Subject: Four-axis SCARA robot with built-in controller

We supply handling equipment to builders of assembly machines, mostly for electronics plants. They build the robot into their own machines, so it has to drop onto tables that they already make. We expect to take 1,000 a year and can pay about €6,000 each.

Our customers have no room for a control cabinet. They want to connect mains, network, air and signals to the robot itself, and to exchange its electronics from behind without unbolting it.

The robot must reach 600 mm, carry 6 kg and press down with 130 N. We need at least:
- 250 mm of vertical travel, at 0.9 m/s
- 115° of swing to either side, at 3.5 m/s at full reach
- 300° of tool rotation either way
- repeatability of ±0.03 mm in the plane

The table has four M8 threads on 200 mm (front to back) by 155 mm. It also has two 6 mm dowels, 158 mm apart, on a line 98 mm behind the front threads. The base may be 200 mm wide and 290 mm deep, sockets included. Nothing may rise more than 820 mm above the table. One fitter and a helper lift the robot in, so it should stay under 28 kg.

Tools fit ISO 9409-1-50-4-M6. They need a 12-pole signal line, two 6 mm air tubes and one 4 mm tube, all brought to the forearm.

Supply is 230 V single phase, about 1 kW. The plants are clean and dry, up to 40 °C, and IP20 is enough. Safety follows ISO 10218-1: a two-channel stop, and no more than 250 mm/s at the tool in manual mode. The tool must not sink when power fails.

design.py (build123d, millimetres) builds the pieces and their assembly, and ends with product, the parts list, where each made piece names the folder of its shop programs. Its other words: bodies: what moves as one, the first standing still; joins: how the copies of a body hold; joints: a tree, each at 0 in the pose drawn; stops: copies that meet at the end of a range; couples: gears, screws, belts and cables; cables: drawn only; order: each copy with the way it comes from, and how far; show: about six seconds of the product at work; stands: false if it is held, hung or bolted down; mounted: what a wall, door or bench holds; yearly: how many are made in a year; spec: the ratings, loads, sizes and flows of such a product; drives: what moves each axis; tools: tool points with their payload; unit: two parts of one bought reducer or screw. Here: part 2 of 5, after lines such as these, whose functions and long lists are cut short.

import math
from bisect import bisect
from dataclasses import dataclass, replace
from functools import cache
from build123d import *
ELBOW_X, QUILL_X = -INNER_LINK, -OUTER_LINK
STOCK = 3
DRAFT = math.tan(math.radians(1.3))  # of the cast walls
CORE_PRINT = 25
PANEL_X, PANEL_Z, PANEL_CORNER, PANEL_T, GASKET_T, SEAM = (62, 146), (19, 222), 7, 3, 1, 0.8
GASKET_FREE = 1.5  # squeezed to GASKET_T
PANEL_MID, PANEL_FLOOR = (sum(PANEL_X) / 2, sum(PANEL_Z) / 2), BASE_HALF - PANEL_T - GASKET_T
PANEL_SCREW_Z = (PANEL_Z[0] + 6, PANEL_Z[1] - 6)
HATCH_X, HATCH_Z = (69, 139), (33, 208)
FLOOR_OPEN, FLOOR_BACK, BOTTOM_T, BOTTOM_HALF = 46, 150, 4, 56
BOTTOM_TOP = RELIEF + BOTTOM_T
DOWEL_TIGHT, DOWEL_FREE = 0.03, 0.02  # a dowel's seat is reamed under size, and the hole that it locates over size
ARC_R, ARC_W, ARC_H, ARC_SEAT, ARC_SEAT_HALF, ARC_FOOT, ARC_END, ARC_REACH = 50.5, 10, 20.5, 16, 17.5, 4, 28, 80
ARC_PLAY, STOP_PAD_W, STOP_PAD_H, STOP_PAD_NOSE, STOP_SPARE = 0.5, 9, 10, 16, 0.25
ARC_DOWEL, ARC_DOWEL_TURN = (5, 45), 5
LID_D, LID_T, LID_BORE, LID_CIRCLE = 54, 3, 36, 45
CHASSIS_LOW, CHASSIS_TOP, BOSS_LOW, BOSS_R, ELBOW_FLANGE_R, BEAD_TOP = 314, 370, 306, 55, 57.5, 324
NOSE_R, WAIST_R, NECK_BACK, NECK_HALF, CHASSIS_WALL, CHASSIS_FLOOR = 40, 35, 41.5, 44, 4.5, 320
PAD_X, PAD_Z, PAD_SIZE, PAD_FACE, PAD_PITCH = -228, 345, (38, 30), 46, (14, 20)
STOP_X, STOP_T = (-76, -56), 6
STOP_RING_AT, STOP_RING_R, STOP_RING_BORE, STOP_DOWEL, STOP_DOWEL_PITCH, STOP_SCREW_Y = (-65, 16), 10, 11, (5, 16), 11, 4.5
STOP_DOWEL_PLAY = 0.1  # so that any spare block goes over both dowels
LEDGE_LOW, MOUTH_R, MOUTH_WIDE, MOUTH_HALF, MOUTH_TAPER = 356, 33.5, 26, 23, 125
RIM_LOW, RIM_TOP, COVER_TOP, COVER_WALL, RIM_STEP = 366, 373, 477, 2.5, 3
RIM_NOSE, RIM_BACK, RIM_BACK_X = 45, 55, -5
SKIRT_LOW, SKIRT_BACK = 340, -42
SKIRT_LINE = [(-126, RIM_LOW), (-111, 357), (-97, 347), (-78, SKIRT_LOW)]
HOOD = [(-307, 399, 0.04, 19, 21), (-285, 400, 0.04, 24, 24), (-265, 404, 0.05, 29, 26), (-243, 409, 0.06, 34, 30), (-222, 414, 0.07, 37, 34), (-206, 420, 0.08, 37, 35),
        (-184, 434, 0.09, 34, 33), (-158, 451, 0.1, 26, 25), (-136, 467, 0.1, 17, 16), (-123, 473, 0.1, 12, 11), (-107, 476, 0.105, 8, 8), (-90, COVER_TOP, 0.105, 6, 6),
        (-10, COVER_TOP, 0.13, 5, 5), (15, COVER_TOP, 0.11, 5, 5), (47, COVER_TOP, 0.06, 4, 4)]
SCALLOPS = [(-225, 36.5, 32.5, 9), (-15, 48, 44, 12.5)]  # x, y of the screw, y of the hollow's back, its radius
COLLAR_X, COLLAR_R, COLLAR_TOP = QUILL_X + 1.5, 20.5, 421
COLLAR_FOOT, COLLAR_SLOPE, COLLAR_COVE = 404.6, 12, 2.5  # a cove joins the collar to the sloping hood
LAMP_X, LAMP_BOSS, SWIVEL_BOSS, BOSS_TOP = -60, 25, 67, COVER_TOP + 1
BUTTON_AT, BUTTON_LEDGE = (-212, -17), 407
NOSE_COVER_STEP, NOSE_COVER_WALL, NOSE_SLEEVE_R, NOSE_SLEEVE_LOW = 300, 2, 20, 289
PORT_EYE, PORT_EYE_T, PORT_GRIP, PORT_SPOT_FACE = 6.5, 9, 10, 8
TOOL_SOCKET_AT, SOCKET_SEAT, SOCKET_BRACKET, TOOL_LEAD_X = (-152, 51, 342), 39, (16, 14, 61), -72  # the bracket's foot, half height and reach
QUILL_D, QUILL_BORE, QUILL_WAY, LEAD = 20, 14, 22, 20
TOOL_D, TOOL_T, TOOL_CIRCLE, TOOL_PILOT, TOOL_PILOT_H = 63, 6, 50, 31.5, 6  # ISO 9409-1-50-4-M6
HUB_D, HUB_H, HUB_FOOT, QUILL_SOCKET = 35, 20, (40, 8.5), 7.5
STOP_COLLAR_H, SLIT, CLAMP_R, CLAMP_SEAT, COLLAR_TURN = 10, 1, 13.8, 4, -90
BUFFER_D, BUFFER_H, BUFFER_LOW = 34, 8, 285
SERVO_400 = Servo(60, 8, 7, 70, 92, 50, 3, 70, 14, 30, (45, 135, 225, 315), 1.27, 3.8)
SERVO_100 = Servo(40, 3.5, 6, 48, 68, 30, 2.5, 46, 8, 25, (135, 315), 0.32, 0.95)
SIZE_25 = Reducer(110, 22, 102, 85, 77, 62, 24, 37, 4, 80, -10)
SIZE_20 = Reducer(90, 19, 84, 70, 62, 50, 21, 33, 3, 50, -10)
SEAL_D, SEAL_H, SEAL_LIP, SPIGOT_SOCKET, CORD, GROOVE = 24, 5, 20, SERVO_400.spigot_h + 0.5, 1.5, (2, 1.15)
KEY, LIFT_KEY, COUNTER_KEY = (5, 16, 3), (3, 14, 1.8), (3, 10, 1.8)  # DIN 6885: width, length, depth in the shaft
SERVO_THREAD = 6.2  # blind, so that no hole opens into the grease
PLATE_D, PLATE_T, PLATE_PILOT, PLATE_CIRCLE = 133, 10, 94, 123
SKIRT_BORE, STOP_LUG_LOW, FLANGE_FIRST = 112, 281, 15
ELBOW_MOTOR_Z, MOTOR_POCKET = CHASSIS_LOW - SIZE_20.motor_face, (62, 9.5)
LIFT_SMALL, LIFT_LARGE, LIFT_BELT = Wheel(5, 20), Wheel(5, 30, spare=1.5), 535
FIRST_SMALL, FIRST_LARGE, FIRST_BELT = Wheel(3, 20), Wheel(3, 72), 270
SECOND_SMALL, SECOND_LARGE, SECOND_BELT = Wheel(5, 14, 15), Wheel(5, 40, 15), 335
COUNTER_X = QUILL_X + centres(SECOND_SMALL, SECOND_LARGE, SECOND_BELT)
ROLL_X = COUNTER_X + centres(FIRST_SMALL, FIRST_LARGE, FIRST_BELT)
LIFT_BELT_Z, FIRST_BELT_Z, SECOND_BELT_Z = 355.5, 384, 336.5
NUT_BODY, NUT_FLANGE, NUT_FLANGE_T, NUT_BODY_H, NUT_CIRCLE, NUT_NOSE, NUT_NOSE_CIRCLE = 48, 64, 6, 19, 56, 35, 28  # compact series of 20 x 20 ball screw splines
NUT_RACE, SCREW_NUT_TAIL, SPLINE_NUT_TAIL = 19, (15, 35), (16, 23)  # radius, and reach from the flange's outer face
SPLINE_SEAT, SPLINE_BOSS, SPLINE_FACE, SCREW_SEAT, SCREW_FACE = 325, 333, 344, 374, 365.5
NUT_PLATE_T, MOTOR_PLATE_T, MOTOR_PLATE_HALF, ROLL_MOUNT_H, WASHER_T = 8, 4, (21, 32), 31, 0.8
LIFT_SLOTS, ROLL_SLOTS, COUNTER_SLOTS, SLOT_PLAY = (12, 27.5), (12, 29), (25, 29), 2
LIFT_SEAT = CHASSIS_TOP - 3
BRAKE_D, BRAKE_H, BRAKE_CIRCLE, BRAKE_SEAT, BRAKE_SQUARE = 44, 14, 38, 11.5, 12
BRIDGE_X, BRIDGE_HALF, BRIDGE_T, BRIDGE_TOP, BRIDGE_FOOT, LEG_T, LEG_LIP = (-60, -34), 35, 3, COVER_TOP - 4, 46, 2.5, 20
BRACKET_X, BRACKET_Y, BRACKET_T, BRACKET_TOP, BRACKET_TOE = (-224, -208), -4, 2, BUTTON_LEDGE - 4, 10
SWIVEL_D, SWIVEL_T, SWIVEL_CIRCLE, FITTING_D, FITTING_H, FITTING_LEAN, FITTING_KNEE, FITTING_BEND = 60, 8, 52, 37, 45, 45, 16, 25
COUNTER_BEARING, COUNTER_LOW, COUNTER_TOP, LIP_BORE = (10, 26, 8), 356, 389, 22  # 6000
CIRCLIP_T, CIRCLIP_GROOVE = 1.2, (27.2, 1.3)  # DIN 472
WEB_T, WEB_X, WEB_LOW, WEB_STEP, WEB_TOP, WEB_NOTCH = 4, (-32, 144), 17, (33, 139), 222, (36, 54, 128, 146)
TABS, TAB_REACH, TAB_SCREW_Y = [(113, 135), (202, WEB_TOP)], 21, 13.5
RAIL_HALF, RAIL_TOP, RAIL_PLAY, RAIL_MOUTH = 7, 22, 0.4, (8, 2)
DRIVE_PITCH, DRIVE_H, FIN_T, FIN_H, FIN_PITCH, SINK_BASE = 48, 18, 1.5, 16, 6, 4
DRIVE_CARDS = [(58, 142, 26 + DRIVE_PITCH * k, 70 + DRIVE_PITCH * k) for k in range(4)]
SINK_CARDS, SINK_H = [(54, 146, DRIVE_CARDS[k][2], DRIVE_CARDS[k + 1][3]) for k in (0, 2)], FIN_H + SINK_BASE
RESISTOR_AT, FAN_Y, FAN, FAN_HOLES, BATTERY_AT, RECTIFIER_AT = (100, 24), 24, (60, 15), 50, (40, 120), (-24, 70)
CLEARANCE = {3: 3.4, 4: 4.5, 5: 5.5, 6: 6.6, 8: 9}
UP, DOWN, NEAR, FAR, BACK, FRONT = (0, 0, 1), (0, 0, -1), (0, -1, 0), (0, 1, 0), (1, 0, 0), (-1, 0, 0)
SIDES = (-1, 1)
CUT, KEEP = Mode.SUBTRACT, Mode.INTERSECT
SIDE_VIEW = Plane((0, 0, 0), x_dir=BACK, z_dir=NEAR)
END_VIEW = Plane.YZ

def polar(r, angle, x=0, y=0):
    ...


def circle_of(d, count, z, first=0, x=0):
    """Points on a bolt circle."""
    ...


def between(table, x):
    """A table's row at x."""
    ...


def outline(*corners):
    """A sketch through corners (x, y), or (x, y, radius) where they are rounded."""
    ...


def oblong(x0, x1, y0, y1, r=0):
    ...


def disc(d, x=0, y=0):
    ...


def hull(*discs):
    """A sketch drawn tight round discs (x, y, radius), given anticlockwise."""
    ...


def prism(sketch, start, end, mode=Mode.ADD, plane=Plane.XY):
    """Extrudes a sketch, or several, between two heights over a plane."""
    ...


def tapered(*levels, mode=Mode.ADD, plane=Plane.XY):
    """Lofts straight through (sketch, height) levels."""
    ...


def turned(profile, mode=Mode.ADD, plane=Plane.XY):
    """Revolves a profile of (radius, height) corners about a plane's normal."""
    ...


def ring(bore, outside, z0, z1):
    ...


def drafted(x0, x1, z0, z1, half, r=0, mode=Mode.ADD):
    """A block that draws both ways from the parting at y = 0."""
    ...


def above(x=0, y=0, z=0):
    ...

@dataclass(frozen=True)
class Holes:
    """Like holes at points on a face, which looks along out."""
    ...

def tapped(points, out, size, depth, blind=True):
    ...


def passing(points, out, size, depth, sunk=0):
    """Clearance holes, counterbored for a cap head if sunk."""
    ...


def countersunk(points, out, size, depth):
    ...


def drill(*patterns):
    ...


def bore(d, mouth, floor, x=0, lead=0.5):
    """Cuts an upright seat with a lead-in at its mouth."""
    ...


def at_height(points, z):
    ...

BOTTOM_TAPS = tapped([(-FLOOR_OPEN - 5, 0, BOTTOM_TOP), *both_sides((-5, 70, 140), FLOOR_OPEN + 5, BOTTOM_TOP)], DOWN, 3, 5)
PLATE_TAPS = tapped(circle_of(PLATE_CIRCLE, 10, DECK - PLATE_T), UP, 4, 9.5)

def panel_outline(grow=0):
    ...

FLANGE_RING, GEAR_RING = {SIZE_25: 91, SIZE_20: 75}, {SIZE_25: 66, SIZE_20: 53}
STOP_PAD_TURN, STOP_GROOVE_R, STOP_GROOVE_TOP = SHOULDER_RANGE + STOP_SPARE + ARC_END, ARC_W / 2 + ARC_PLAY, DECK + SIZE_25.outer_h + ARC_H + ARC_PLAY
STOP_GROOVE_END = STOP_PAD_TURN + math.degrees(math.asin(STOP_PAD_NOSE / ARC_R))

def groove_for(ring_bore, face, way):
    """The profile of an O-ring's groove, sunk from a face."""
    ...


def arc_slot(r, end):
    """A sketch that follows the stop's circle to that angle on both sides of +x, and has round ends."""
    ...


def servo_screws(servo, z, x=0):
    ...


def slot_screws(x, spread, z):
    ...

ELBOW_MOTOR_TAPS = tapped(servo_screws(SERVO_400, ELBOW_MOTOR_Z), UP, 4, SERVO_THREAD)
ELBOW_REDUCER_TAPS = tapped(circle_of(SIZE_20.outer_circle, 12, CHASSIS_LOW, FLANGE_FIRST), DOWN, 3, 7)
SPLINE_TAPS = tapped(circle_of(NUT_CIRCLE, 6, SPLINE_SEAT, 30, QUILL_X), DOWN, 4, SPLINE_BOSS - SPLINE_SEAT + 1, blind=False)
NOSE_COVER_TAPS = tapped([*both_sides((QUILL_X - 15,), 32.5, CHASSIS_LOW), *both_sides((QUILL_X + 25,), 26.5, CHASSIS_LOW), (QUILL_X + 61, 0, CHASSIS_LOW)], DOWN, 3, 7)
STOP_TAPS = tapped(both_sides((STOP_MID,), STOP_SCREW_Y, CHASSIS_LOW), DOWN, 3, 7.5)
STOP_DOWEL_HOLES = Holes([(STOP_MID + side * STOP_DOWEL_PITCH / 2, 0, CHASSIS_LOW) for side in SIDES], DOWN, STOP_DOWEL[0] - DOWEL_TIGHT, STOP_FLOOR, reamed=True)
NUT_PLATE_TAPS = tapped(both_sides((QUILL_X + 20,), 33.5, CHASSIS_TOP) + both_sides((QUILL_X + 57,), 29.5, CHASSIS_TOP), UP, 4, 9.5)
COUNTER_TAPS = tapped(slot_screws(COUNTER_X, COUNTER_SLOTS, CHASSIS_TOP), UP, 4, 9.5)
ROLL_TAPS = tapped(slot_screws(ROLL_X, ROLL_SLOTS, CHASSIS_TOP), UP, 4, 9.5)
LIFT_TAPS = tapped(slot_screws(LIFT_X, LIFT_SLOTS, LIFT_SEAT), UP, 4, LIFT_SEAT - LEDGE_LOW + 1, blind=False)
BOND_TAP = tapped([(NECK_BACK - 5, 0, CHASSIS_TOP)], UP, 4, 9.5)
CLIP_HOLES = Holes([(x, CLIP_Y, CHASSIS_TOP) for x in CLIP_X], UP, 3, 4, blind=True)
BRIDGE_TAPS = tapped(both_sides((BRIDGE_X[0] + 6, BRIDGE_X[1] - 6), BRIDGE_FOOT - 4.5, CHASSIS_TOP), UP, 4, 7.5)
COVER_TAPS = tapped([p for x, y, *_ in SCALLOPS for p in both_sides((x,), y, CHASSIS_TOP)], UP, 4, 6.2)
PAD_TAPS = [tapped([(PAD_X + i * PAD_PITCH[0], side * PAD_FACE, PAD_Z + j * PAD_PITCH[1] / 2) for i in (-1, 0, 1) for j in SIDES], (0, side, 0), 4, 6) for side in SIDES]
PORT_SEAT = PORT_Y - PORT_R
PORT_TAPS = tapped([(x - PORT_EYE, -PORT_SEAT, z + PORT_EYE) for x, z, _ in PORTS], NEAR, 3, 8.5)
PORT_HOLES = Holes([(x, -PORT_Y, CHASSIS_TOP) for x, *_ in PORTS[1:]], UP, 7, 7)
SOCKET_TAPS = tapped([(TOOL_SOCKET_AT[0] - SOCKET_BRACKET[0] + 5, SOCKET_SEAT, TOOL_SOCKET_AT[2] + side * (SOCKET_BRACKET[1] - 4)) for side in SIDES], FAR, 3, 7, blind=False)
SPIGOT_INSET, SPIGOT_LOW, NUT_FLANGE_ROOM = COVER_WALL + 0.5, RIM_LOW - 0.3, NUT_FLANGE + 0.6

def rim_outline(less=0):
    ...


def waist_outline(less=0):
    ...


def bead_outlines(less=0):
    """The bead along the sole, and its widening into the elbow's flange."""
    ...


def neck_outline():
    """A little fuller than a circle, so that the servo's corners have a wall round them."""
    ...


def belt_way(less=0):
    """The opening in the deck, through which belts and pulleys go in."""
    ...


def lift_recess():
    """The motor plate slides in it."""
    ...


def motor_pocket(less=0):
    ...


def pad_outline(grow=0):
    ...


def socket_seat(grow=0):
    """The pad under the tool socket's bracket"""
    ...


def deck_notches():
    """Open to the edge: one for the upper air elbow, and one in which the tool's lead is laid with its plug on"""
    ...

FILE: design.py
@cache
def chassis_casting():
    low, top = CHASSIS_LOW - STOCK - 1, CHASSIS_TOP + STOCK + 1
    with BuildPart() as casting:
        prism(waist_outline(), low, RIM_LOW)
        prism(neck_outline(), low, RIM_LOW)
        # Flange under the cover's rim, and the flare of the nose
        tapered((hull((QUILL_X, 0, NOSE_R - 1), (RIM_BACK_X, 0, WAIST_R + 1)), RIM_LOW - 2.5), (rim_outline(0.4), RIM_LOW + 1.5), (rim_outline(0.4), top))
        tapered((hull((QUILL_X, 0, NOSE_R - 0.5), (-190, 0, 30)), 348), (hull((QUILL_X, 0, RIM_NOSE - 0.8), (-190, 0, 33)), RIM_LOW + 2))
        # Bead along the sole, which widens into the elbow's flange
        for bead in zip(bead_outlines(), bead_outlines(), bead_outlines(7)):
            tapered(*zip(bead, (low, BEAD_TOP - 1.5, BEAD_TOP + 1)))
        turned([(0, low), (ELBOW_FLANGE_R, low), (ELBOW_FLANGE_R, BEAD_TOP, 1), (43, BEAD_TOP + 3, 14), (39, 346), (0, 346)])
        # Web and shelf behind the skirt, and the pad under the bridge
        half = RIM_BACK - 2.5
        with BuildPart():
            drafted(SKIRT_BACK - 2, 22, SKIRT_LOW - 1.5, SKIRT_LOW + 4, half + 1)
            prism(outline((SKIRT_BACK + 0.5, -half), (10, -NECK_HALF - 1, 10), (20, -36), (20, 36), (10, NECK_HALF + 1, 10), (SKIRT_BACK + 0.5, half)), 300, 400, KEEP)
        drafted(SKIRT_BACK - 4.5, SKIRT_BACK + 2, SKIRT_LOW - 1, RIM_LOW + 2, half - 3)
        drafted(BRIDGE_X[0] - 1, SKIRT_BACK + 8, LEDGE_LOW + 1, RIM_LOW + 3, BRIDGE_FOOT + 1, 3)
        for side in SIDES:
            tapered((pad_outline(4), side * 36), (pad_outline(0.8), side * 41), (pad_outline(), side * (PAD_FACE + 2)), plane=SIDE_VIEW)
        for x, _, z in PORT_TAPS.points:
            tapered((disc(PORT_SPOT_FACE + 1, x, z), WAIST_R - 1), (disc(PORT_SPOT_FACE - 2, x, z), PORT_SEAT + 2), plane=SIDE_VIEW)
        tapered((socket_seat(1), -WAIST_R), (socket_seat(), -SOCKET_SEAT - 2), plane=SIDE_VIEW)
        drafted(-400, 100, CHASSIS_LOW - STOCK - 0.5, CHASSIS_TOP + STOCK + 0.5, 60, mode=KEEP)
        turned([(0, BOSS_LOW - STOCK - 1), (BOSS_R, BOSS_LOW - 2), (BOSS_R, CHASSIS_LOW + 1), (0, CHASSIS_LOW + 1)])
    return casting.part


@cache
def chassis_core():
    """The trough for the belts, with its prints"""
    top = CHASSIS_TOP + CORE_PRINT
    with BuildPart() as core:
        prism(waist_outline(CHASSIS_WALL), 300, 400)
        side = [(-320, SPLINE_BOSS + 1), (QUILL_X + 36, SPLINE_BOSS + 1), (QUILL_X + 38, CHASSIS_FLOOR), (STOP_X[0] - 8, CHASSIS_FLOOR), (STOP_X[0] - 2, ELBOW_MOTOR_Z + 2),
                (-25, ELBOW_MOTOR_Z + 2), (-25, LEDGE_LOW), (-320, LEDGE_LOW)]
        less = 36 * DRAFT
        edge = [(x + less * (k in (1, 2)) - less * (k in (5, 6)), z + less * (1 if k < 6 else -1)) for k, (x, z) in enumerate(side)]
        tapered((outline(*edge), -36), (outline(*side), 0), (outline(*edge), 36), mode=KEEP, plane=SIDE_VIEW)
        with BuildPart():
            prism(belt_way(2), LEDGE_LOW - 5, top)
            prism(disc(2 * MOUTH_R - 4, QUILL_X), LEDGE_LOW - 5, top)
            prism(motor_pocket(2.5), ELBOW_MOTOR_Z, top)
            drafted(-400, MOTOR_POCKET[0] / 2 - 2, ELBOW_MOTOR_Z + 2, top, 36, mode=KEEP)
        r = NUT_BODY / 2 - 2.5
        turned([(0, CHASSIS_LOW - CORE_PRINT - 1), (r, CHASSIS_LOW - CORE_PRINT), (r, SPLINE_BOSS + 5), (0, SPLINE_BOSS + 5)], plane=above(QUILL_X))
        r = SIZE_20.outer / 2 - 2.5
        turned([(0, BOSS_LOW - 16), (r, BOSS_LOW - 14), (r, CHASSIS_LOW - 3.5), (0, CHASSIS_LOW - 2)])
        prism(disc(SEAL_D - 8), BOSS_LOW, ELBOW_MOTOR_Z + 5)
    return core.part


def make_forearm_chassis():
    with BuildPart() as chassis:
        add(chassis_casting())
        add(chassis_core(), mode=CUT)
        # Deck with the spigot that locates the cover, sole, and pads
        prism(rim_outline(-10), CHASSIS_TOP, 400, CUT)
        prism((rim_outline(-10) - rim_outline(SPIGOT_INSET)).face(), SPIGOT_LOW, CHASSIS_TOP, CUT)
        prism((rim_outline(-20) - disc(2 * BOSS_R)).face(), 290, CHASSIS_LOW, CUT)
        prism(disc(2 * BOSS_R + 2), 290, BOSS_LOW, CUT)
        for side in SIDES:
            prism(pad_outline(4), side * PAD_FACE, side * 60, CUT, SIDE_VIEW)
        prism([disc(PORT_SPOT_FACE, x, z) for x, _, z in PORT_TAPS.points], PORT_SEAT, 60, CUT, SIDE_VIEW)
        prism(socket_seat(2), -SOCKET_SEAT, -60, CUT, SIDE_VIEW)
        prism(deck_notches(), RIM_LOW - 3, CHASSIS_TOP, CUT)
        prism(belt_way(), LEDGE_LOW - 2, CHASSIS_TOP, CUT)
        prism(lift_recess(), LIFT_SEAT, CHASSIS_TOP, CUT)
        # Elbow: servo above, reducer below
        prism(motor_pocket(), ELBOW_MOTOR_Z, CHASSIS_TOP, CUT)
        socket = ELBOW_MOTOR_Z - SPIGOT_SOCKET
        bore(SERVO_400.spigot, ELBOW_MOTOR_Z, socket)
        bore(SEAL_D, socket, socket - SEAL_H)
        prism(disc(SEAL_LIP), BOSS_LOW, socket, CUT)
        bore(SIZE_20.outer, BOSS_LOW, CHASSIS_LOW)
        turned(groove_for(FLANGE_RING[SIZE_20], CHASSIS_LOW, 1), CUT)
        # Nose: the nut plate's seat and the spline nut's are bored in line. The spline nut goes in from below.
        bore(2 * MOUTH_R, CHASSIS_TOP, SPLINE_BOSS, QUILL_X)
        prism(disc(NUT_FLANGE_ROOM, QUILL_X), CHASSIS_LOW, SPLINE_SEAT, CUT)
        bore(NUT_BODY, SPLINE_SEAT, SPLINE_BOSS + 2, QUILL_X)
        drill(ELBOW_MOTOR_TAPS, ELBOW_REDUCER_TAPS, SPLINE_TAPS, NOSE_COVER_TAPS, STOP_TAPS, NUT_PLATE_TAPS, COUNTER_TAPS, ROLL_TAPS, LIFT_TAPS, BOND_TAP, BRIDGE_TAPS,
              COVER_TAPS, *PAD_TAPS, PORT_HOLES, PORT_TAPS, SOCKET_TAPS, STOP_DOWEL_HOLES, CLIP_HOLES)
    return chassis.part


# ---------------------------------------------------------------- forearm covers

MOULD_DRAFT = math.tan(math.radians(1))
COVER_FILLET, NOSE_FILLET = COVER_WALL / 2, NOSE_COVER_WALL / 2  # in the mouldings' inside corners
# Lamp and button stand on the chassis and look through the cover, which so carries no wire: thread, head's diameter and height, length under the head, lens to head
LAMP, BUTTON, COVER_PLAY = (16, 22, 12, 5, 0.82), (12, 14, 9, 18, 0.75), 0.4


def hood(wall=0):
    """The cover's hood, or with a wall the room under it. Half sections fan round nose and back; each is a wall, a shoulder and a roof."""
    foot = rim_outline(RIM_STEP + wall) - oblong(-400, 400, -100, 0)
    path = Wire([edge for edge in foot.edges() if (edge @ 0.5).Y > 1])
    count, fan, low = 32, 8, RIM_TOP - 1 - 2 * wall
    feet = sorted((path @ (k / count) for k in range(count + 1)), key=lambda p: p.X)
    crest = [p.X for p in feet]
    for k in range(fan):
        crest[k] = QUILL_X - 9 + (feet[fan].X - QUILL_X + 9) * (k / fan) ** 1.8
        crest[-1 - k] = 8 + (feet[-1 - fan].X - 8) * (k / fan) ** 1.8

    def height(x):
        rise = (between(HOOD, x + 4)[0] - between(HOOD, x - 4)[0]) / 8
        return between(HOOD, x)[0] - wall * math.hypot(1, rise)

    sections = []
    for start, x in zip(feet, crest):
        _, lean, wide, high = between(HOOD, start.X)
        wide, high, way = wide - wall, high - wall, (Vector(x, 0) - start).normalized()
        at = lambda inward, z: start + way * inward + Vector(0, 0, z)
        inset = lambda z: (z - RIM_TOP) * lean
        top = height(at(inset(height(start.X)) + wide, 0).X)
        a, corner, b, end = at(inset(top - high), top - high), at(inset(top), top), at(inset(top) + wide, top), Vector(x, 0, height(x))
        corner.Z = top - (end.Z - top) * wide / (end - b).length / 2
        sections.append(Wire([Edge.make_line(at(inset(low), low), a), Edge.make_bezier(a, a + (corner - a) * 0.6, b + (corner - b) * 0.6, b), Edge.make_line(b, end)]))
    half = Shell.make_loft(sections).faces()
    skin = [*half, *(face.mirror(Plane.XZ) for face in half)]
    floor = Face(Wire([edge for face in skin for edge in face.edges() if abs((edge @ 0.5).Z - low) < 0.01]))
    return Solid(Shell([*skin, floor])).fix()


def round_new_edges():
    """Rounds the corner in which the last feature meets the hood."""
    fillet([edge for edge in edges(Select.NEW) if edge.bounding_box().max.Z > RIM_TOP + 1], COVER_FILLET)


def ledge_cutter(grow):
    x, y = BUTTON_AT
    ledge = [oblong(x - 27 - d, x + 13 + d, -60, y + 10.5 + d, 10 + d) for d in (grow, grow + 1.5)]
    with BuildPart(mode=Mode.PRIVATE) as cutter:
        tapered((ledge[0], BUTTON_LEDGE - grow), (ledge[1], BUTTON_LEDGE + 30))
        fillet(cutter.edges().group_by(Axis.Z)[0], COVER_FILLET + grow)
    return cutter.part


def hollows(grow=0):
    """Cuts the screws' scallops and the button's ledge, or with a wall what they take from the room."""
    for x, _, back, r in SCALLOPS:
        for side in SIDES:
            floor = CHASSIS_TOP if grow else RIM_TOP
            turned([(0, floor), (r + grow, floor), (r + grow + 1.2, COVER_TOP), (0, COVER_TOP)], CUT, above(x, side * (back + r)))
            if grow:
                round_new_edges()
    add(ledge_cutter(grow), mode=CUT)
    if grow:
        round_new_edges()


def under_skirt(reach=500):
    """All that lies under the cover's lower edge, seen from the side."""
    corners = [SKIRT_LINE[0], (-reach, RIM_LOW), (-reach, 200), (reach, 200), (reach, RIM_LOW)]
    back = [(SKIRT_BACK + 7, RIM_LOW), (SKIRT_BACK + 2.4, RIM_LOW - 1.7), (SKIRT_BACK + 1, RIM_LOW - 5.5)]
    return Face(Wire([*Wire.make_polygon([*corners, back[0]], close=False).edges(), Edge.make_three_point_arc(*back),
                      *Wire.make_polygon([back[2], (SKIRT_BACK, SKIRT_LOW), SKIRT_LINE[-1]], close=False).edges(),
                      Edge.make_spline([Vector(p) for p in SKIRT_LINE[::-1]], [Vector(-1, 0), Vector(-1, 0.25)])]))


def collar_cove():
    """The cove leaves the collar in an arc, and runs on straight into the hood."""
    levels = [polar(COLLAR_COVE, 180 + angle, COLLAR_R + COLLAR_COVE, COLLAR_FOOT + COLLAR_COVE) for angle in (0, 22, 45)]
    levels += [polar(run, -45, *levels[-1]) for run in (2, 5)]
    stretch = 1 / math.cos(math.radians(COLLAR_SLOPE))
    loft([Location((COLLAR_X, 0, z), (0, -COLLAR_SLOPE, 0)) * Face(Wire([Edge.make_ellipse(r * stretch, r)])) for r, z in levels])


@cache
def cover_outside():
    low = SKIRT_LOW - 2
    with BuildPart() as outside:
        add(hood())
        hollows()
        tapered((rim_outline((low - RIM_LOW) * MOULD_DRAFT), low), (rim_outline((RIM_TOP - RIM_LOW) * MOULD_DRAFT), RIM_TOP))
        turned([(0, 390), (COLLAR_R + 0.5, 390), (COLLAR_R, COLLAR_TOP, 0.8), (0, COLLAR_TOP)], plane=above(COLLAR_X))
        collar_cove()
        for x, d in ((LAMP_X, LAMP_BOSS), (0, SWIVEL_BOSS)):
            turned([(0, COVER_TOP - 1), (d / 2 + 0.3, COVER_TOP - 1), (d / 2, BOSS_TOP), (0, BOSS_TOP)], plane=above(x))
    return outside.part


@cache
def cover_room():
    low = SKIRT_LOW - 3
    with BuildPart() as room:
        add(hood(COVER_WALL))
        hollows(COVER_WALL)
        tapered((rim_outline(COVER_WALL + (low - RIM_LOW) * MOULD_DRAFT), low), (rim_outline(COVER_WALL + (CHASSIS_TOP - RIM_LOW) * MOULD_DRAFT), CHASSIS_TOP))
        r = BUFFER_D / 2 + COVER_PLAY
        turned([(0, 385), (r + 0.4, 385), (r, COLLAR_TOP), (0, COLLAR_TOP)], plane=above(QUILL_X))
        r, top = COLLAR_R - COVER_WALL, COLLAR_TOP - COVER_WALL
        turned([(0, 385), (r + 0.6, 385), (r, top, COVER_FILLET), (0, top)], plane=above(COLLAR_X))
    return room.part


def cover_openings(mode=CUT):
    for d, x, y, z in ((SWIVEL_D + 0.8, 0, 0, BOSS_TOP), (LAMP[1], LAMP_X, 0, BOSS_TOP), (BUTTON[1], *BUTTON_AT, BUTTON_LEDGE)):
        tapered(*((disc(d + 2 * COVER_PLAY + more, x, y), z + up) for more, up in ((0, -5), (0.2, 1))), mode=mode)
    prism([disc(CLEARANCE[4], x, y) for x, y, _ in COVER_TAPS.points], CHASSIS_TOP - 1, RIM_TOP + 1, mode)


def make_forearm_cover():
    with BuildPart() as cover:
        add(cover_outside())
        add(cover_room(), mode=CUT)
        prism(under_skirt(), -100, 100, CUT, SIDE_VIEW)
        cover_openings()
    return cover.part


NOSE_SCREWS, NOSE_FLANGE_LOW = [(x - QUILL_X, y) for x, y, _ in NOSE_COVER_TAPS.points], CHASSIS_LOW - NOSE_COVER_WALL


def nose_bowl(wall=0):
    """The bowl under the nose, with its tail; or with a wall the room in it."""
    top, step = CHASSIS_LOW + bool(wall), NOSE_COVER_STEP + wall
    turned([(0, step), (25.3 - wall, step, 1), (26 - wall, top), (0, top)])
    tail = [hull((10, 0, 19 - wall + d), (reach, 0, 9 - wall + d)) for reach, d in ((28, 0), (38, 0.5), (47, 1))]
    loft([Plane.XY.offset(z) * sketch for sketch, z in zip(tail, (step + 0.4, step + 4.5, top))])


def round_bowl(z, r):
    """Rounds the corner in which the bowl meets the flat face at that height."""
    flat = faces().filter_by(Plane.XY).filter_by_position(Axis.Z, z - 0.01, z + 0.01)[0]
    fillet(flat.inner_wires()[0].edges(), r)


def nose_outside():
    with BuildPart() as outside:
        prism(hull((0, 0, 33), (*NOSE_SCREWS[-1], 8)), NOSE_FLANGE_LOW, CHASSIS_LOW)
        prism([hull((x * 0.7, y * 0.7, 6), (x, y, 4)) for x, y in NOSE_SCREWS[:4]], NOSE_FLANGE_LOW, CHASSIS_LOW)
        nose_bowl()
        round_bowl(NOSE_FLANGE_LOW, NOSE_FILLET)
    return outside.part


def nose_room():
    with BuildPart() as room:
        prism(oblong(-40, 75, -40, 40), CHASSIS_LOW, CHASSIS_LOW + 2)
        nose_bowl(NOSE_COVER_WALL)
        round_bowl(CHASSIS_LOW, NOSE_FILLET + NOSE_COVER_WALL)
    return room.part


def nose_openings(mode=CUT):
    prism(disc(2 * (NOSE_SLEEVE_R + COVER_PLAY)), NOSE_COVER_STEP - 1, NOSE_COVER_STEP + NOSE_COVER_WALL + 1, mode)
    prism([disc(CLEARANCE[3], x, y) for x, y in NOSE_SCREWS], NOSE_FLANGE_LOW - 1, CHASSIS_LOW, mode)


def make_nose_cover():
    with BuildPart() as cover:
        add(nose_outside())
        add(nose_room(), mode=CUT)
        nose_openings()
    return cover.part


# ---------------------------------------------------------------- turned pieces
# Each has an outside and an inside profile of (radius, height), from its lower end to its upper.

def turn_up(profiles):
    outside, inside = profiles
    turned([*outside, *(inside[::-1] or [(0, outside[-1][1]), (0, outside[0][1])])])


def sleeve(bore_d, outside_d, height, edge=0.3):
    r = outside_d / 2
    return [(r - edge, 0), (r, edge), (r, height - edge), (r - edge, height)], [(bore_d / 2, 0), (bore_d / 2, height)]


def shoulder_plate_profiles():
    """The origin is on the servo's face"""
    r, pilot, seat, spigot, seal, low, lip = PLATE_D / 2, PLATE_PILOT / 2 - 0.07, SIZE_25.outer / 2, SERVO_400.spigot / 2, SEAL_D / 2, -4, PLATE_T + 2
    socket = SPIGOT_SOCKET
    return ([(pilot - 0.5, low), (pilot, low + 0.5), (pilot, 0), (r - 0.5, 0), (r, 0.5), (r, PLATE_T - 0.3), (r - 0.3, PLATE_T), (seat + 2, PLATE_T), (seat + 2, lip)],
            [(41, low), (41, 0), (spigot + 0.5, 0), (spigot, 0.5), (spigot, socket), (seal + 0.5, socket),
             (seal, socket + 0.5), (seal, socket + SEAL_H), (SEAL_LIP / 2, socket + SEAL_H),
             (SEAL_LIP / 2, PLATE_T), (seat, PLATE_T), (seat, lip - 0.5), (seat + 0.5, lip)])


PLATE_SCREWS = passing(at_height(PLATE_TAPS.points, PLATE_T), UP, 4, PLATE_T, sunk=4.2)
SHOULDER_REDUCER_TAPS = tapped(circle_of(SIZE_25.outer_circle, 12, PLATE_T, FLANGE_FIRST), UP, 4, PLATE_T, blind=False)
SHOULDER_MOTOR_TAPS = tapped(servo_screws(SERVO_400, 0), DOWN, 4, SERVO_THREAD)


def arc_dowels(z, fit=DOWEL_FREE):
    """The holes for the shoulder stop's dowels, through a piece of that height"""
    return Holes([(*polar(SIZE_25.outer_circle / 2, side * ARC_DOWEL_TURN), z) for side in SIDES], UP, ARC_DOWEL[0] + fit, z, reamed=True)


def make_shoulder_plate():
    with BuildPart() as plate:
        turn_up(shoulder_plate_profiles())
        turned(groove_for(FLANGE_RING[SIZE_25], PLATE_T, -1), CUT)
        drill(PLATE_SCREWS, SHOULDER_REDUCER_TAPS, SHOULDER_MOTOR_TAPS, arc_dowels(PLATE_T, -DOWEL_TIGHT))
    return plate.part


LID_PROFILES = [(LID_BORE / 2 - 0.53, -4), (LID_BORE / 2 - 0.03, -3.5), (LID_BORE / 2 - 0.03, 0), (LID_D / 2, 0), (LID_D / 2, LID_T - 0.3), (LID_D / 2 - 0.3, LID_T)], []
LID_SCREWS = countersunk(circle_of(LID_CIRCLE, 4, LID_T, 45), UP, 3, LID_T)
LID_JACKS = tapped(circle_of(LID_CIRCLE + 2, 2, LID_T), UP, 3, LID_T, blind=False)  # two of its screws jack it out


def make_joint_lid():
    with BuildPart() as lid:
        turn_up(LID_PROFILES)
        drill(LID_SCREWS, LID_JACKS)
    return lid.part


BEARING_GAP = COUNTER_TOP - COUNTER_LOW - 2 * COUNTER_BEARING[2]

BEARING_SPACER_PROFILES = sleeve(LIP_BORE, COUNTER_BEARING[1] - 0.2, BEARING_GAP)
SHAFT_SPACER_PROFILES = sleeve(COUNTER_BEARING[0] + 0.2, 13, BEARING_GAP)


def upper_sleeve_profiles():
    """It carries the upper buffer. The origin is on the end of the screw nut's outer ring, over which it fits"""
    r, top, pilot, race, room = BUFFER_D / 2, COLLAR_TOP - SCREW_SEAT - NUT_BODY_H, NUT_BODY / 2 + 0.02, NUT_RACE + 0.8, SCREW_NUT_TAIL[0] + 0.6
    roof = SCREW_NUT_TAIL[1] - NUT_BODY_H + 1.5
    return ([(pilot + 1.7, -5), (pilot + 2, -4.7), (pilot + 2, 2), (pilot + 1, 3), (r, 3.8), (r, top - 0.5), (r - 0.5, top)],
            [(pilot + 0.5, -5), (pilot, -4.5), (pilot, 0), (race, 0), (race, 0.6), (room, 0.6), (room, roof), (QUILL_WAY / 2, roof), (QUILL_WAY / 2, top)])


SPLINE_FLANGE_Z, SLEEVE_FLANGE_T = SPLINE_SEAT - NUT_FLANGE_T, 2.5
SLEEVE_SCREWS = passing(circle_of(NUT_CIRCLE, 6, SLEEVE_FLANGE_T, 30), UP, 4, SLEEVE_FLANGE_T)


def lower_sleeve_profiles():
    """It hangs from the spline nut's flange, where its origin is, and holds the lower buffer in a cup."""
    r, rim, race, room, cup = NOSE_SLEEVE_R, NUT_FLANGE_ROOM / 2 - 0.1, NUT_RACE + 0.8, SPLINE_NUT_TAIL[0] + 0.6, BUFFER_D / 2 + 0.05
    floor, seat, end = SPLINE_NUT_TAIL[1] + 0.6, SPLINE_FLANGE_Z - BUFFER_LOW - BUFFER_H, SPLINE_FLANGE_Z - NOSE_SLEEVE_LOW
    return ([(rim - 0.3, 0), (rim, 0.3), (rim, SLEEVE_FLANGE_T), (r, SLEEVE_FLANGE_T), (r, end - 2), (r - 1, end)],
            [(race, 0), (race, 0.5), (room, 0.5), (room, floor), (QUILL_WAY / 2, floor), (QUILL_WAY / 2, seat), (cup, seat), (cup, end - 0.5), (cup + 0.5, end)])


def make_bearing_spacer():
    with BuildPart() as spacer:
        turn_up(BEARING_SPACER_PROFILES)
    return spacer.part


def make_shaft_spacer():
    with BuildPart() as spacer:
        turn_up(SHAFT_SPACER_PROFILES)
    return spacer.part


def make_upper_stop_sleeve():
    with BuildPart() as stop:
        turn_up(upper_sleeve_profiles())
    return stop.part


def make_lower_stop_sleeve():
    with BuildPart() as stop:
        turn_up(lower_sleeve_profiles())
        drill(SLEEVE_SCREWS)
    return stop.part


# Pulleys: the teeth stand on the flange at z = 0, and mating pulleys have their flanges on opposite sides.
# The screw nut's pulley has a second flange screwed on, so that the lift belt lies on a flange at both ends
RIM_T, HEAD_ROOM, LIFT_HUB, SQUARE_LOW, SQUARE_PLAY, COUNTER_HUB, COUNTER_WEB = 1.5, 3.5, 9, -8.5, 0.06, 8, 1.5
SHAFT_R, NOSE_PILOT_R, QUILL_ROOM_R, HUB_R = SERVO_100.shaft / 2, NUT_NOSE / 2, QUILL_D / 2 + 0.5, 9.5
LIFT_SMALL_Z, LIFT_LARGE_Z = SCREW_FACE - LIFT_LARGE.tall, SCREW_FACE
FIRST_SMALL_Z, FIRST_LARGE_Z = FIRST_BELT_Z - 0.5, FIRST_BELT_Z + FIRST_LARGE.width + 1
SECOND_SMALL_Z, SECOND_LARGE_Z = SECOND_BELT_Z + SECOND_SMALL.width + 1, SECOND_BELT_Z - 0.5


def flanged(wheel, over=1.7, edge=0.5):
    r = wheel.r
    return [(r + over, -RIM_T), (r + over, 0), (r, 0), (r, wheel.tall - edge), (r - edge, wheel.tall)]


def nut_pulley_bore(wheel, face, room=NOSE_PILOT_R):
    """From the ball nut's face on: the quill's way, and the room for the screws' heads."""
    heads = wheel.tall - HEAD_ROOM
    return [(NOSE_PILOT_R, face), (QUILL_ROOM_R, face), (QUILL_ROOM_R, heads), (room, heads), (room, wheel.tall)]


def nut_pulley_screws(wheel):
    return passing(circle_of(NUT_NOSE_CIRCLE, 6, wheel.tall - HEAD_ROOM), UP, 3, wheel.tall - HEAD_ROOM)


LIFT_SMALL_PROFILES = [(HUB_R - 0.3, -LIFT_HUB), (HUB_R, 0.3 - LIFT_HUB), (HUB_R, -RIM_T), *flanged(LIFT_SMALL)], [(SHAFT_R, -LIFT_HUB), (SHAFT_R, LIFT_SMALL.tall)]
LIFT_KEY_Z, LIFT_KEYWAY, LIFT_WASHER = SERVO_100.shaft_h - LIFT_KEY[1] / 2 - 2, SHAFT_R + 1.4, (3.4, 14, 2)
BELT_FLANGE_T, BELT_FLANGE_PILOT = 1, 19
LIFT_LARGE_PROFILES = flanged(LIFT_LARGE, edge=0.2), [(NOSE_PILOT_R, -RIM_T), *nut_pulley_bore(LIFT_LARGE, 0, BELT_FLANGE_PILOT)]
BELT_FLANGE_SCREWS = passing(circle_of(NUT_NOSE_CIRCLE, 6, BELT_FLANGE_T), UP, 3, BELT_FLANGE_T)
# The spline nut's pulley reaches down over that nut's outer ring
CUP_R, CUP_TOP = NUT_BODY / 2 + 0.6, SPLINE_FLANGE_Z + NUT_BODY_H + 0.6 - SECOND_LARGE_Z
SECOND_LARGE_PROFILES = flanged(SECOND_LARGE), [(CUP_R, -RIM_T), (CUP_R, CUP_TOP), (NOSE_PILOT_R + 0.5, CUP_TOP), (NOSE_PILOT_R, CUP_TOP + 0.5),
                                                *nut_pulley_bore(SECOND_LARGE, SPLINE_FACE - SECOND_LARGE_Z)]
FIRST_SMALL_PROFILES = [(7.2, SQUARE_LOW), (7.7, SQUARE_LOW + 0.5), (7.7, -RIM_T), *flanged(FIRST_SMALL, 1.2)], [(SHAFT_R, SQUARE_LOW), (SHAFT_R, FIRST_SMALL.tall)]
# The counter pulley is dished over the upper bearing, on whose inner ring its foot stands
COUNTER_R, COUNTER_HUB_R, COUNTER_DISH_R, COUNTER_FOOT_R, COUNTER_FOOT = COUNTER_BEARING[0] / 2, 11, 29, 7.4, FIRST_LARGE_Z - COUNTER_TOP
FIRST_LARGE_PROFILES = ([(COUNTER_HUB_R - 0.3, -COUNTER_HUB), (COUNTER_HUB_R, 0.3 - COUNTER_HUB), (COUNTER_HUB_R, -RIM_T), *flanged(FIRST_LARGE, 1.2)],
                        [(COUNTER_R, -COUNTER_HUB), (COUNTER_R, FIRST_LARGE.tall)])
COUNTER_END, COUNTER_STEP, COUNTER_NECK = SECOND_SMALL_Z - FIRST_LARGE_Z - COUNTER_HUB, SECOND_SMALL_Z - COUNTER_TOP, SECOND_SMALL_Z - COUNTER_LOW
SLIP_R, TIGHT_R = COUNTER_R - 0.01, COUNTER_R + 0.002  # the bearings' seat is k5
COUNTERSHAFT_PROFILES = [(SLIP_R - 0.5, COUNTER_END), (SLIP_R, COUNTER_END + 0.5), (SLIP_R, COUNTER_STEP), (TIGHT_R, COUNTER_STEP), (TIGHT_R, COUNTER_NECK),
                         (6.5, COUNTER_NECK), (6.5, -RIM_T), *flanged(SECOND_SMALL)], []
COUNTER_FLAT, COUNTER_KEY_Z, COUNTER_KEYWAY = (6, 0.5), COUNTER_STEP - 6.5, COUNTER_R + 1.4
LIFT_SET_Z, ROLL_SET_Z, COUNTER_SET_Z = -(LIFT_HUB + RIM_T) / 2, FIRST_SMALL.tall / 2, -(COUNTER_HUB + RIM_T) / 2
LIFT_SET_SCREW = tapped([(-HUB_R, 0, LIFT_SET_Z)], FRONT, 4, HUB_R - 2, blind=False)
ROLL_SET_SCREW = tapped([(FIRST_SMALL.r, 0, ROLL_SET_Z)], BACK, 3, FIRST_SMALL.r - 2, blind=False)
COUNTER_SET_SCREW = tapped([(-COUNTER_HUB_R, 0, COUNTER_SET_Z)], FRONT, 3, COUNTER_HUB_R - 3, blind=False)


def groove_edges(wheel, inset=0):
    """Tip, flank, bottom, flank and tip of the groove that lies on +x; or the line that runs so far inside it."""
    deep, bottom, lean, tip = wheel.groove
    centre, along, across = Vector(wheel.r - deep + bottom, 0), Vector(polar(1, lean)), Vector(polar(1, lean + 90))
    foot = centre + across * (bottom + tip)
    corner = foot + along * (math.sqrt((wheel.r - tip) ** 2 - foot.dot(across) ** 2) - foot.dot(along))
    rim = corner.normalized()
    half = [*(corner + way * (tip + inset) for way in (rim, (rim - across).normalized(), -across)), centre + across * (bottom - inset)]
    points = [*half, centre - Vector(bottom - inset, 0), *(Vector(p.X, -p.Y) for p in half[::-1])]
    return [Edge.make_three_point_arc(*points[:3]), Edge.make_line(*points[2:4]), Edge.make_three_point_arc(*points[3:6]), Edge.make_line(*points[5:7]),
            Edge.make_three_point_arc(*points[6:])]


def cut_teeth(wheel):
    edges = groove_edges(wheel)
    start, end = edges[0] @ 0, edges[-1] @ 1
    groove = Face(Wire([*edges, *Wire.make_polygon([end, end * 1.1, start * 1.1, start], close=False).edges()]))
    prism([Rot(0, 0, k * 360 / wheel.teeth) * groove for k in range(wheel.teeth)], 0, wheel.tall, CUT)


def make_lift_motor_pulley():
    with BuildPart() as pulley:
        turn_up(LIFT_SMALL_PROFILES)
        cut_teeth(LIFT_SMALL)
        prism(oblong(0, LIFT_KEYWAY, -LIFT_KEY[0] / 2, LIFT_KEY[0] / 2), -LIFT_HUB, LIFT_SMALL.tall, CUT)
        drill(LIFT_SET_SCREW)
    return pulley.part


def make_screw_nut_pulley():
    with BuildPart() as pulley:
        turn_up(LIFT_LARGE_PROFILES)
        cut_teeth(LIFT_LARGE)
        drill(nut_pulley_screws(LIFT_LARGE))
    return pulley.part


def belt_flange_profiles():
    """A dish that sits in the screw nut's pulley, under its screws. Its brim leans away from the belt's edge."""
    t, pilot, root, brim = BELT_FLANGE_T, BELT_FLANGE_PILOT - 0.03, LIFT_LARGE.r, LIFT_LARGE_PROFILES[0][0][0]
    return ([(pilot - 0.5, 0), (pilot, 0.5), (pilot, HEAD_ROOM), (root, HEAD_ROOM), (brim, HEAD_ROOM + 0.2), (brim, HEAD_ROOM + t)],
            [(QUILL_ROOM_R, 0), (QUILL_ROOM_R, t), (NOSE_PILOT_R, t), (NOSE_PILOT_R, HEAD_ROOM + t)])


def make_belt_flange():
    with BuildPart() as flange:
        turn_up(belt_flange_profiles())
        drill(BELT_FLANGE_SCREWS)
    return flange.part


def make_spline_nut_pulley():
    with BuildPart() as pulley:
        turn_up(SECOND_LARGE_PROFILES)
        cut_teeth(SECOND_LARGE)
        drill(nut_pulley_screws(SECOND_LARGE))
    return pulley.part


def brake_square():
    half = (BRAKE_SQUARE - SQUARE_PLAY) / 2
    return oblong(-half, half, -half, half)


def make_roll_motor_pulley():
    with BuildPart() as pulley:
        turn_up(FIRST_SMALL_PROFILES)
        cut_teeth(FIRST_SMALL)
        prism((disc(20) - brake_square()).face(), SQUARE_LOW, -RIM_T, CUT)
        drill(ROLL_SET_SCREW)
    return pulley.part


def make_counter_pulley():
    with BuildPart() as pulley:
        turn_up(FIRST_LARGE_PROFILES)
        cut_teeth(FIRST_LARGE)
        prism(disc(2 * COUNTER_DISH_R), COUNTER_FOOT, FIRST_LARGE.tall, CUT)
        turned(ring(2 * COUNTER_FOOT_R, 2 * COUNTER_DISH_R, COUNTER_WEB, COUNTER_FOOT), CUT)
        prism(oblong(0, COUNTER_KEYWAY, -COUNTER_KEY[0] / 2, COUNTER_KEY[0] / 2), -COUNTER_HUB, COUNTER_FOOT, CUT)
        drill(COUNTER_SET_SCREW)
    return pulley.part


def make_countershaft():
    with BuildPart() as shaft:
        turn_up(COUNTERSHAFT_PROFILES)
        cut_teeth(SECOND_SMALL)
        prism(oblong(-10, COUNTER_FLAT[1] - COUNTER_R, -5, 5), COUNTER_END, COUNTER_END + COUNTER_FLAT[0], CUT)
        prism(key_outline(COUNTER_KEY, COUNTER_KEY_Z), COUNTER_R - COUNTER_KEY[2], COUNTER_R + 1, CUT, END_VIEW)
    return shaft.part


# Quill fittings: both are slit toward -y and drawn shut by a screw along x. A set screw on -x stands in a notch of the quill.
JAW_LOW, NOTCH = HUB_FOOT[1] + 0.5, (4.2, 0.8)
COLLAR_PROFILES = sleeve(QUILL_D, HUB_D, STOP_COLLAR_H, 0.5)
TOOL_PROFILES = ([(TOOL_D / 2 - 0.5, 0), (TOOL_D / 2, 0.5), (TOOL_D / 2, TOOL_T - 0.3), (TOOL_D / 2 - 0.3, TOOL_T), (HUB_FOOT[0] / 2, TOOL_T),
                  (HUB_FOOT[0] / 2, HUB_FOOT[1] - 1), (HUB_FOOT[0] / 2 - 1, HUB_FOOT[1]), (HUB_D / 2, HUB_FOOT[1]), (HUB_D / 2, HUB_H - 0.5), (HUB_D / 2 - 0.5, HUB_H)],
                 [(TOOL_PILOT / 2 + 0.5, 0), (TOOL_PILOT / 2, 0.5), (TOOL_PILOT / 2, TOOL_PILOT_H), (QUILL_BORE / 2, TOOL_PILOT_H),
                  (QUILL_BORE / 2, QUILL_SOCKET), (QUILL_D / 2, QUILL_SOCKET), (QUILL_D / 2, HUB_H - 0.5), (QUILL_D / 2 + 0.5, HUB_H)])
TOOL_HOLES = tapped(circle_of(TOOL_CIRCLE, 4, 0, 45), DOWN, 6, TOOL_T, blind=False)
TOOL_DOWEL = Holes(circle_of(TOOL_CIRCLE, 1, 0, 180), DOWN, 6, TOOL_T, reamed=True)
TOOL_CLAMP_Z = (JAW_LOW + SLIT + HUB_H) / 2


def notch_screw(z):
    return tapped([(-HUB_D / 2, 0, z)], FRONT, 4, 9, blind=False)


def clamp_holes(z):
    return (Holes([(HUB_D / 2, -CLAMP_R, z)], BACK, CLEARANCE[4], HUB_D / 2, counterbore=(7.5, HUB_D / 2 - CLAMP_SEAT)),
            tapped([(-SLIT / 2, -CLAMP_R, z)], BACK, 4, 13, blind=False))


def make_stop_collar():
    with BuildPart() as collar:
        turn_up(COLLAR_PROFILES)
        prism(oblong(-SLIT / 2, SLIT / 2, -HUB_D, 0), 0, STOP_COLLAR_H, CUT)
        drill(notch_screw(STOP_COLLAR_H / 2), *clamp_holes(STOP_COLLAR_H / 2))
    return collar.part


def make_tool_flange():
    with BuildPart() as flange:
        turn_up(TOOL_PROFILES)
        prism(oblong(0, HUB_D, -HUB_D, HUB_D), JAW_LOW, JAW_LOW + SLIT, CUT)
        prism(oblong(-SLIT / 2, SLIT / 2, -HUB_D, 0), JAW_LOW, HUB_H, CUT)
        drill(TOOL_HOLES, TOOL_DOWEL, notch_screw(TOOL_CLAMP_Z), *clamp_holes(TOOL_CLAMP_Z))
    return flange.part


# ---------------------------------------------------------------- milled pieces, with their origin on the face that carries them

NUT_PLATE_SCREWS = passing([(x - QUILL_X, y, NUT_PLATE_T) for x, y, _ in NUT_PLATE_TAPS.points], UP, 4, NUT_PLATE_T)
NUT_RECESS, NUT_SPIGOT, SPIGOT_PLAY = SCREW_SEAT - CHASSIS_TOP, 2, 0.06
SCREW_NUT_TAPS = tapped(circle_of(NUT_CIRCLE, 6, NUT_RECESS, 30), UP, 4, NUT_RECESS + NUT_SPIGOT, blind=False)
BRACKET_SPOTS = [(x, BRACKET_TOE - 5) for x in (BRACKET_X[0] + 4, BRACKET_X[1] - 4)]
BRACKET_TAPS = tapped([(x - QUILL_X, y, NUT_PLATE_T) for x, y in BRACKET_SPOTS], UP, 3, NUT_PLATE_T, blind=False)
HOUSING_R, HOUSING_LIP, HOUSING_RIM, SLOT_RIM = 16, 1.5, 2.5, 5


def nut_plate_outline():
    """Waisted where the cover's scallops come in."""
    half = [(-38, 38, 38), (25, 38, 4), (34, 28, 8), (45, 28, 8), (50, 34.5, 4), (62, 34.5, 4)]
    return outline(*((x, -y, r) for x, y, r in half), *half[::-1])


def make_nut_plate():
    with BuildPart() as plate:
        prism(nut_plate_outline(), 0, NUT_PLATE_T)
        r = MOUTH_R - SPIGOT_PLAY / 2
        turned([(0, -NUT_SPIGOT), (r - 0.5, -NUT_SPIGOT), (r, 0.5 - NUT_SPIGOT), (r, 0), (0, 0)])
        bore(NUT_FLANGE, NUT_PLATE_T, NUT_RECESS)
        prism(disc(NUT_BODY), -NUT_SPIGOT, NUT_RECESS, CUT)
        drill(NUT_PLATE_SCREWS, SCREW_NUT_TAPS, BRACKET_TAPS)
    return plate.part


def arc_screws(steps, z):
    """The shoulder's stop shares six of the reducer's flange screws: two through its block, and four through its foot."""
    return passing([(*polar(SIZE_25.outer_circle / 2, side * FLANGE_FIRST * k), z) for k in steps for side in SIDES], UP, 4, z)


ARC_SCREWS, ARC_FOOT_SCREWS = arc_screws((1,), ARC_SEAT), arc_screws((3, 5), ARC_FOOT)


def beyond_block(side):
    """The sector over the stop's foot, on one side of its block."""
    return outline((0, 0), *(polar(SKIRT_BORE, side * angle) for angle in (ARC_END, ARC_REACH + 10)))


def stop_casting(stock=0):
    with BuildPart() as casting:
        prism(arc_slot(ARC_W / 2, ARC_REACH), -stock, ARC_H)
        prism([beyond_block(side) for side in SIDES], ARC_FOOT, ARC_H, CUT)
        prism(oblong(0, SKIRT_BORE, -ARC_SEAT_HALF, ARC_SEAT_HALF), ARC_SEAT, ARC_H, CUT)
    return casting.part


def make_shoulder_stop():
    with BuildPart() as stop:
        add(stop_casting())
        drill(ARC_SCREWS, ARC_FOOT_SCREWS, arc_dowels(ARC_SEAT))
    return stop.part


def slots(spread):
    """Slots in which a belt is tensioned."""
    return [hull((x - SLOT_PLAY, y, CLEARANCE[4] / 2), (x + SLOT_PLAY, y, CLEARANCE[4] / 2)) for x, y, _ in slot_screws(0, spread, 0)]


def housing_outline():
    """Its slots lie outside the pulley, where a key reaches them."""
    long, wide = COUNTER_SLOTS[0] + SLOT_PLAY + SLOT_RIM, COUNTER_SLOTS[1] + SLOT_RIM
    return oblong(-long, long, -wide, wide, 4)


def make_counter_housing():
    low, top = COUNTER_LOW - CHASSIS_TOP, COUNTER_TOP - CHASSIS_TOP
    with BuildPart() as housing:
        prism(housing_outline(), 0, MOTOR_PLATE_T)
        prism(disc(2 * HOUSING_R), low - HOUSING_LIP, top + HOUSING_RIM)
        bore(COUNTER_BEARING[1], top + HOUSING_RIM, low, lead=0.3)
        prism(disc(CIRCLIP_GROOVE[0]), top, top + CIRCLIP_GROOVE[1], CUT)
        prism(disc(LIP_BORE), low - HOUSING_LIP, low, CUT)
        prism(slots(COUNTER_SLOTS), 0, MOTOR_PLATE_T, CUT)
    return housing.part


# The belt can ride up to the counter pulley's flange; the window's roof, and the tip of the servo's screw in it
MOUNT_WIDE, WINDOW_TOP, BELT_ROOM = BRAKE_D / 2 + 2, FIRST_LARGE_Z + 1 - CHASSIS_TOP, 2.4
MOUNT_SERVO_TAPS = tapped(servo_screws(SERVO_100, ROLL_MOUNT_H), UP, 4, 7.5)
BRAKE_TAPS = tapped(circle_of(BRAKE_CIRCLE, 2, BRAKE_SEAT, 90), DOWN, 3, 7)


def mount_outline(wide):
    return oblong(-SERVO_100.side / 2, SERVO_100.side / 2, -wide, wide, 2)


def belt_window():
    return hull((COUNTER_X - ROLL_X, 0, FIRST_LARGE.r + BELT_ROOM), (0, 0, FIRST_SMALL.r + BELT_ROOM))


def make_roll_mount():
    """The seats of the servo above and of the brake below are bored in line."""
    with BuildPart() as mount:
        prism(mount_outline(ROLL_SLOTS[1] + SLOT_RIM), 0, MOTOR_PLATE_T)
        prism(mount_outline(MOUNT_WIDE), 0, ROLL_MOUNT_H)
        bore(BRAKE_D, 0, BRAKE_SEAT)
        bore(SERVO_100.spigot, ROLL_MOUNT_H, BRAKE_SEAT)
        prism(belt_window(), 0, WINDOW_TOP, CUT)
        prism(slots(ROLL_SLOTS), 0, MOTOR_PLATE_T, CUT)
        drill(MOUNT_SERVO_TAPS, BRAKE_TAPS)
    return mount.part


RAIL_H, RAIL_FLOOR, RAIL_GROOVE = RAIL_TOP - BOTTOM_TOP, WEB_LOW - BOTTOM_TOP, WEB_T / 2 + RAIL_PLAY / 2
RAIL_SCREWS = passing([(x, 0, RAIL_H) for x in (-14, 54, 126)], UP, 4, RAIL_H, sunk=RAIL_H - 4.5)


def rail_mouth():
    """The flare that leads the electronics chassis into the groove."""
    back, (long, wide) = WEB_X[1], RAIL_MOUTH
    return outline((back - long, -RAIL_GROOVE), (back, -RAIL_GROOVE - wide), (back, RAIL_GROOVE + wide), (back - long, RAIL_GROOVE))


def make_chassis_rail():
    with BuildPart() as rail:
        prism(oblong(*WEB_X, -RAIL_HALF, RAIL_HALF), 0, RAIL_H)
        prism(oblong(*WEB_X, -RAIL_GROOVE, RAIL_GROOVE), RAIL_FLOOR, RAIL_H, CUT)
        prism(rail_mouth(), RAIL_FLOOR, RAIL_H, CUT)
        drill(RAIL_SCREWS)
    return rail.part


def sink_corners():
    """The extruded section: its fins' tips are on z = 0, and a drive's screws pass between two fins."""
    half, count = card_size(SINK_CARDS[0])[1] / 2, round(card_size(SINK_CARDS[0])[1] / FIN_PITCH) + 1
    fins = [(k - (count - 1) / 2) * FIN_PITCH for k in range(count)]
    comb = [(y + side * FIN_T / 2, z, r) for y in fins for side, z, r in ((-1, FIN_H, 1), (-1, 0, 0.4), (1, 0, 0.4), (1, FIN_H, 1))]
    return [(-half, 0, 0.4), *comb[2:-2], (half, 0, 0.4), (half, SINK_H, 0.5), (-half, SINK_H, 0.5)]


def sink_screws():
    return passing([(u, side * DRIVE_PITCH / 2, SINK_H) for u, _ in ear_spots(DRIVE_CARDS[0]) for side in SIDES], UP, 3, SINK_BASE + 1)


def make_heat_sink():
    half = card_size(SINK_CARDS[0])[0] / 2
    with BuildPart() as sink:
        prism(outline(*sink_corners()), -half, half, plane=END_VIEW)
        drill(sink_screws())
    return sink.part


# ---------------------------------------------------------------- sheet pieces, each flat on z = 0 unless it is bent

MOTOR_PLATE_TAPS = tapped(servo_screws(SERVO_100, MOTOR_PLATE_T), UP, 4, MOTOR_PLATE_T, blind=False)
STOP_BLOCK_SCREWS = countersunk(at_height(STOP_TAPS.points, STOP_T), UP, 3, STOP_T)
STOP_BLOCK_DOWELS = Holes(at_height(STOP_DOWEL_HOLES.points, STOP_T), UP, STOP_DOWEL[0] + STOP_DOWEL_PLAY, STOP_T, reamed=True)
PANEL_SCREWS = countersunk([(PANEL_MID[0], z, PANEL_T) for z in PANEL_SCREW_Z], UP, 3, PANEL_T)
BOTTOM_SCREWS = countersunk(at_height(BOTTOM_TAPS.points, 0), DOWN, 3, BOTTOM_T)
RAIL_TAPS = tapped(at_height(RAIL_SCREWS.points, BOTTOM_T), UP, 4, BOTTOM_T, blind=False)
RESISTOR_TAPS = tapped([(RESISTOR_AT[0] + side * 30, RESISTOR_AT[1], BOTTOM_T) for side in SIDES], UP, 3, BOTTOM_T, blind=False)
FLOOR_EARTH_TAP = tapped([(145, -33, BOTTOM_T)], UP, 4, BOTTOM_T, blind=False)
FAN_SPOTS = [(i * FAN_HOLES / 2, j * FAN_HOLES / 2) for i in SIDES for j in SIDES]
FANS, TAB_SPOTS = [(FAN_Y, sum(card[2:]) / 2) for card in SINK_CARDS], [(TAB_SCREW_Y, sum(tab) / 2) for tab in TABS]


def cut_out(shape, holes):
    return shape.cut(*holes).face()


def motor_plate_flat():
    long, wide = MOTOR_PLATE_HALF
    return cut_out(oblong(-long, long, -wide, wide, 3), [disc(SERVO_100.spigot + 0.2), *slots(LIFT_SLOTS)])


def make_motor_plate():
    with BuildPart() as plate:
        prism(motor_plate_flat(), 0, MOTOR_PLATE_T)
        drill(MOTOR_PLATE_TAPS)
    return plate.part


def stop_block_flat():
    (x, y), (front, back) = STOP_RING_AT, STOP_X
    half = [(back, y, 0), (x, y, 0), (front, y / 2, 3)]
    middle = outline(*half, *((u, -v, r) for u, v, r in half[::-1]))
    rings = [disc(2 * STOP_RING_R, x, side * y) for side in SIDES]
    return cut_out((middle + rings).face(), [disc(STOP_RING_BORE, x, side * y) for side in SIDES])


def make_stop_block():
    with BuildPart() as block:
        prism(stop_block_flat(), 0, STOP_T)
        drill(STOP_BLOCK_SCREWS, STOP_BLOCK_DOWELS)
    return block.part


def stop_pad_flat():
    """Its face is on y = 0. It follows the inner arm's groove, its round back lies in the groove's end, and its sides have room to bulge"""
    groove, band = arc_slot(STOP_GROOVE_R - 0.02, STOP_GROOVE_END - STOP_PAD_TURN), arc_slot(STOP_PAD_W / 2, 45)
    return (Pos(-ARC_R, 0) * (groove & band).face() & oblong(-ARC_R, ARC_R, 0, ARC_R)).face()


def make_stop_pad():
    with BuildPart() as pad:
        prism(stop_pad_flat(), 0, STOP_PAD_H)
    return pad.part


def make_service_panel():
    with BuildPart() as panel:
        prism(panel_outline(), 0, PANEL_T)
        drill(PANEL_SCREWS)
    return panel.part


def gasket_flat():
    return cut_out(panel_outline(SEAM - 0.2), [oblong(*HATCH_X, *HATCH_Z, 8), *(disc(4, x, y) for x, y, _ in PANEL_SCREWS.points)])


def make_panel_gasket():
    with BuildPart() as gasket:
        prism(gasket_flat(), 0, GASKET_FREE)
    return gasket.part
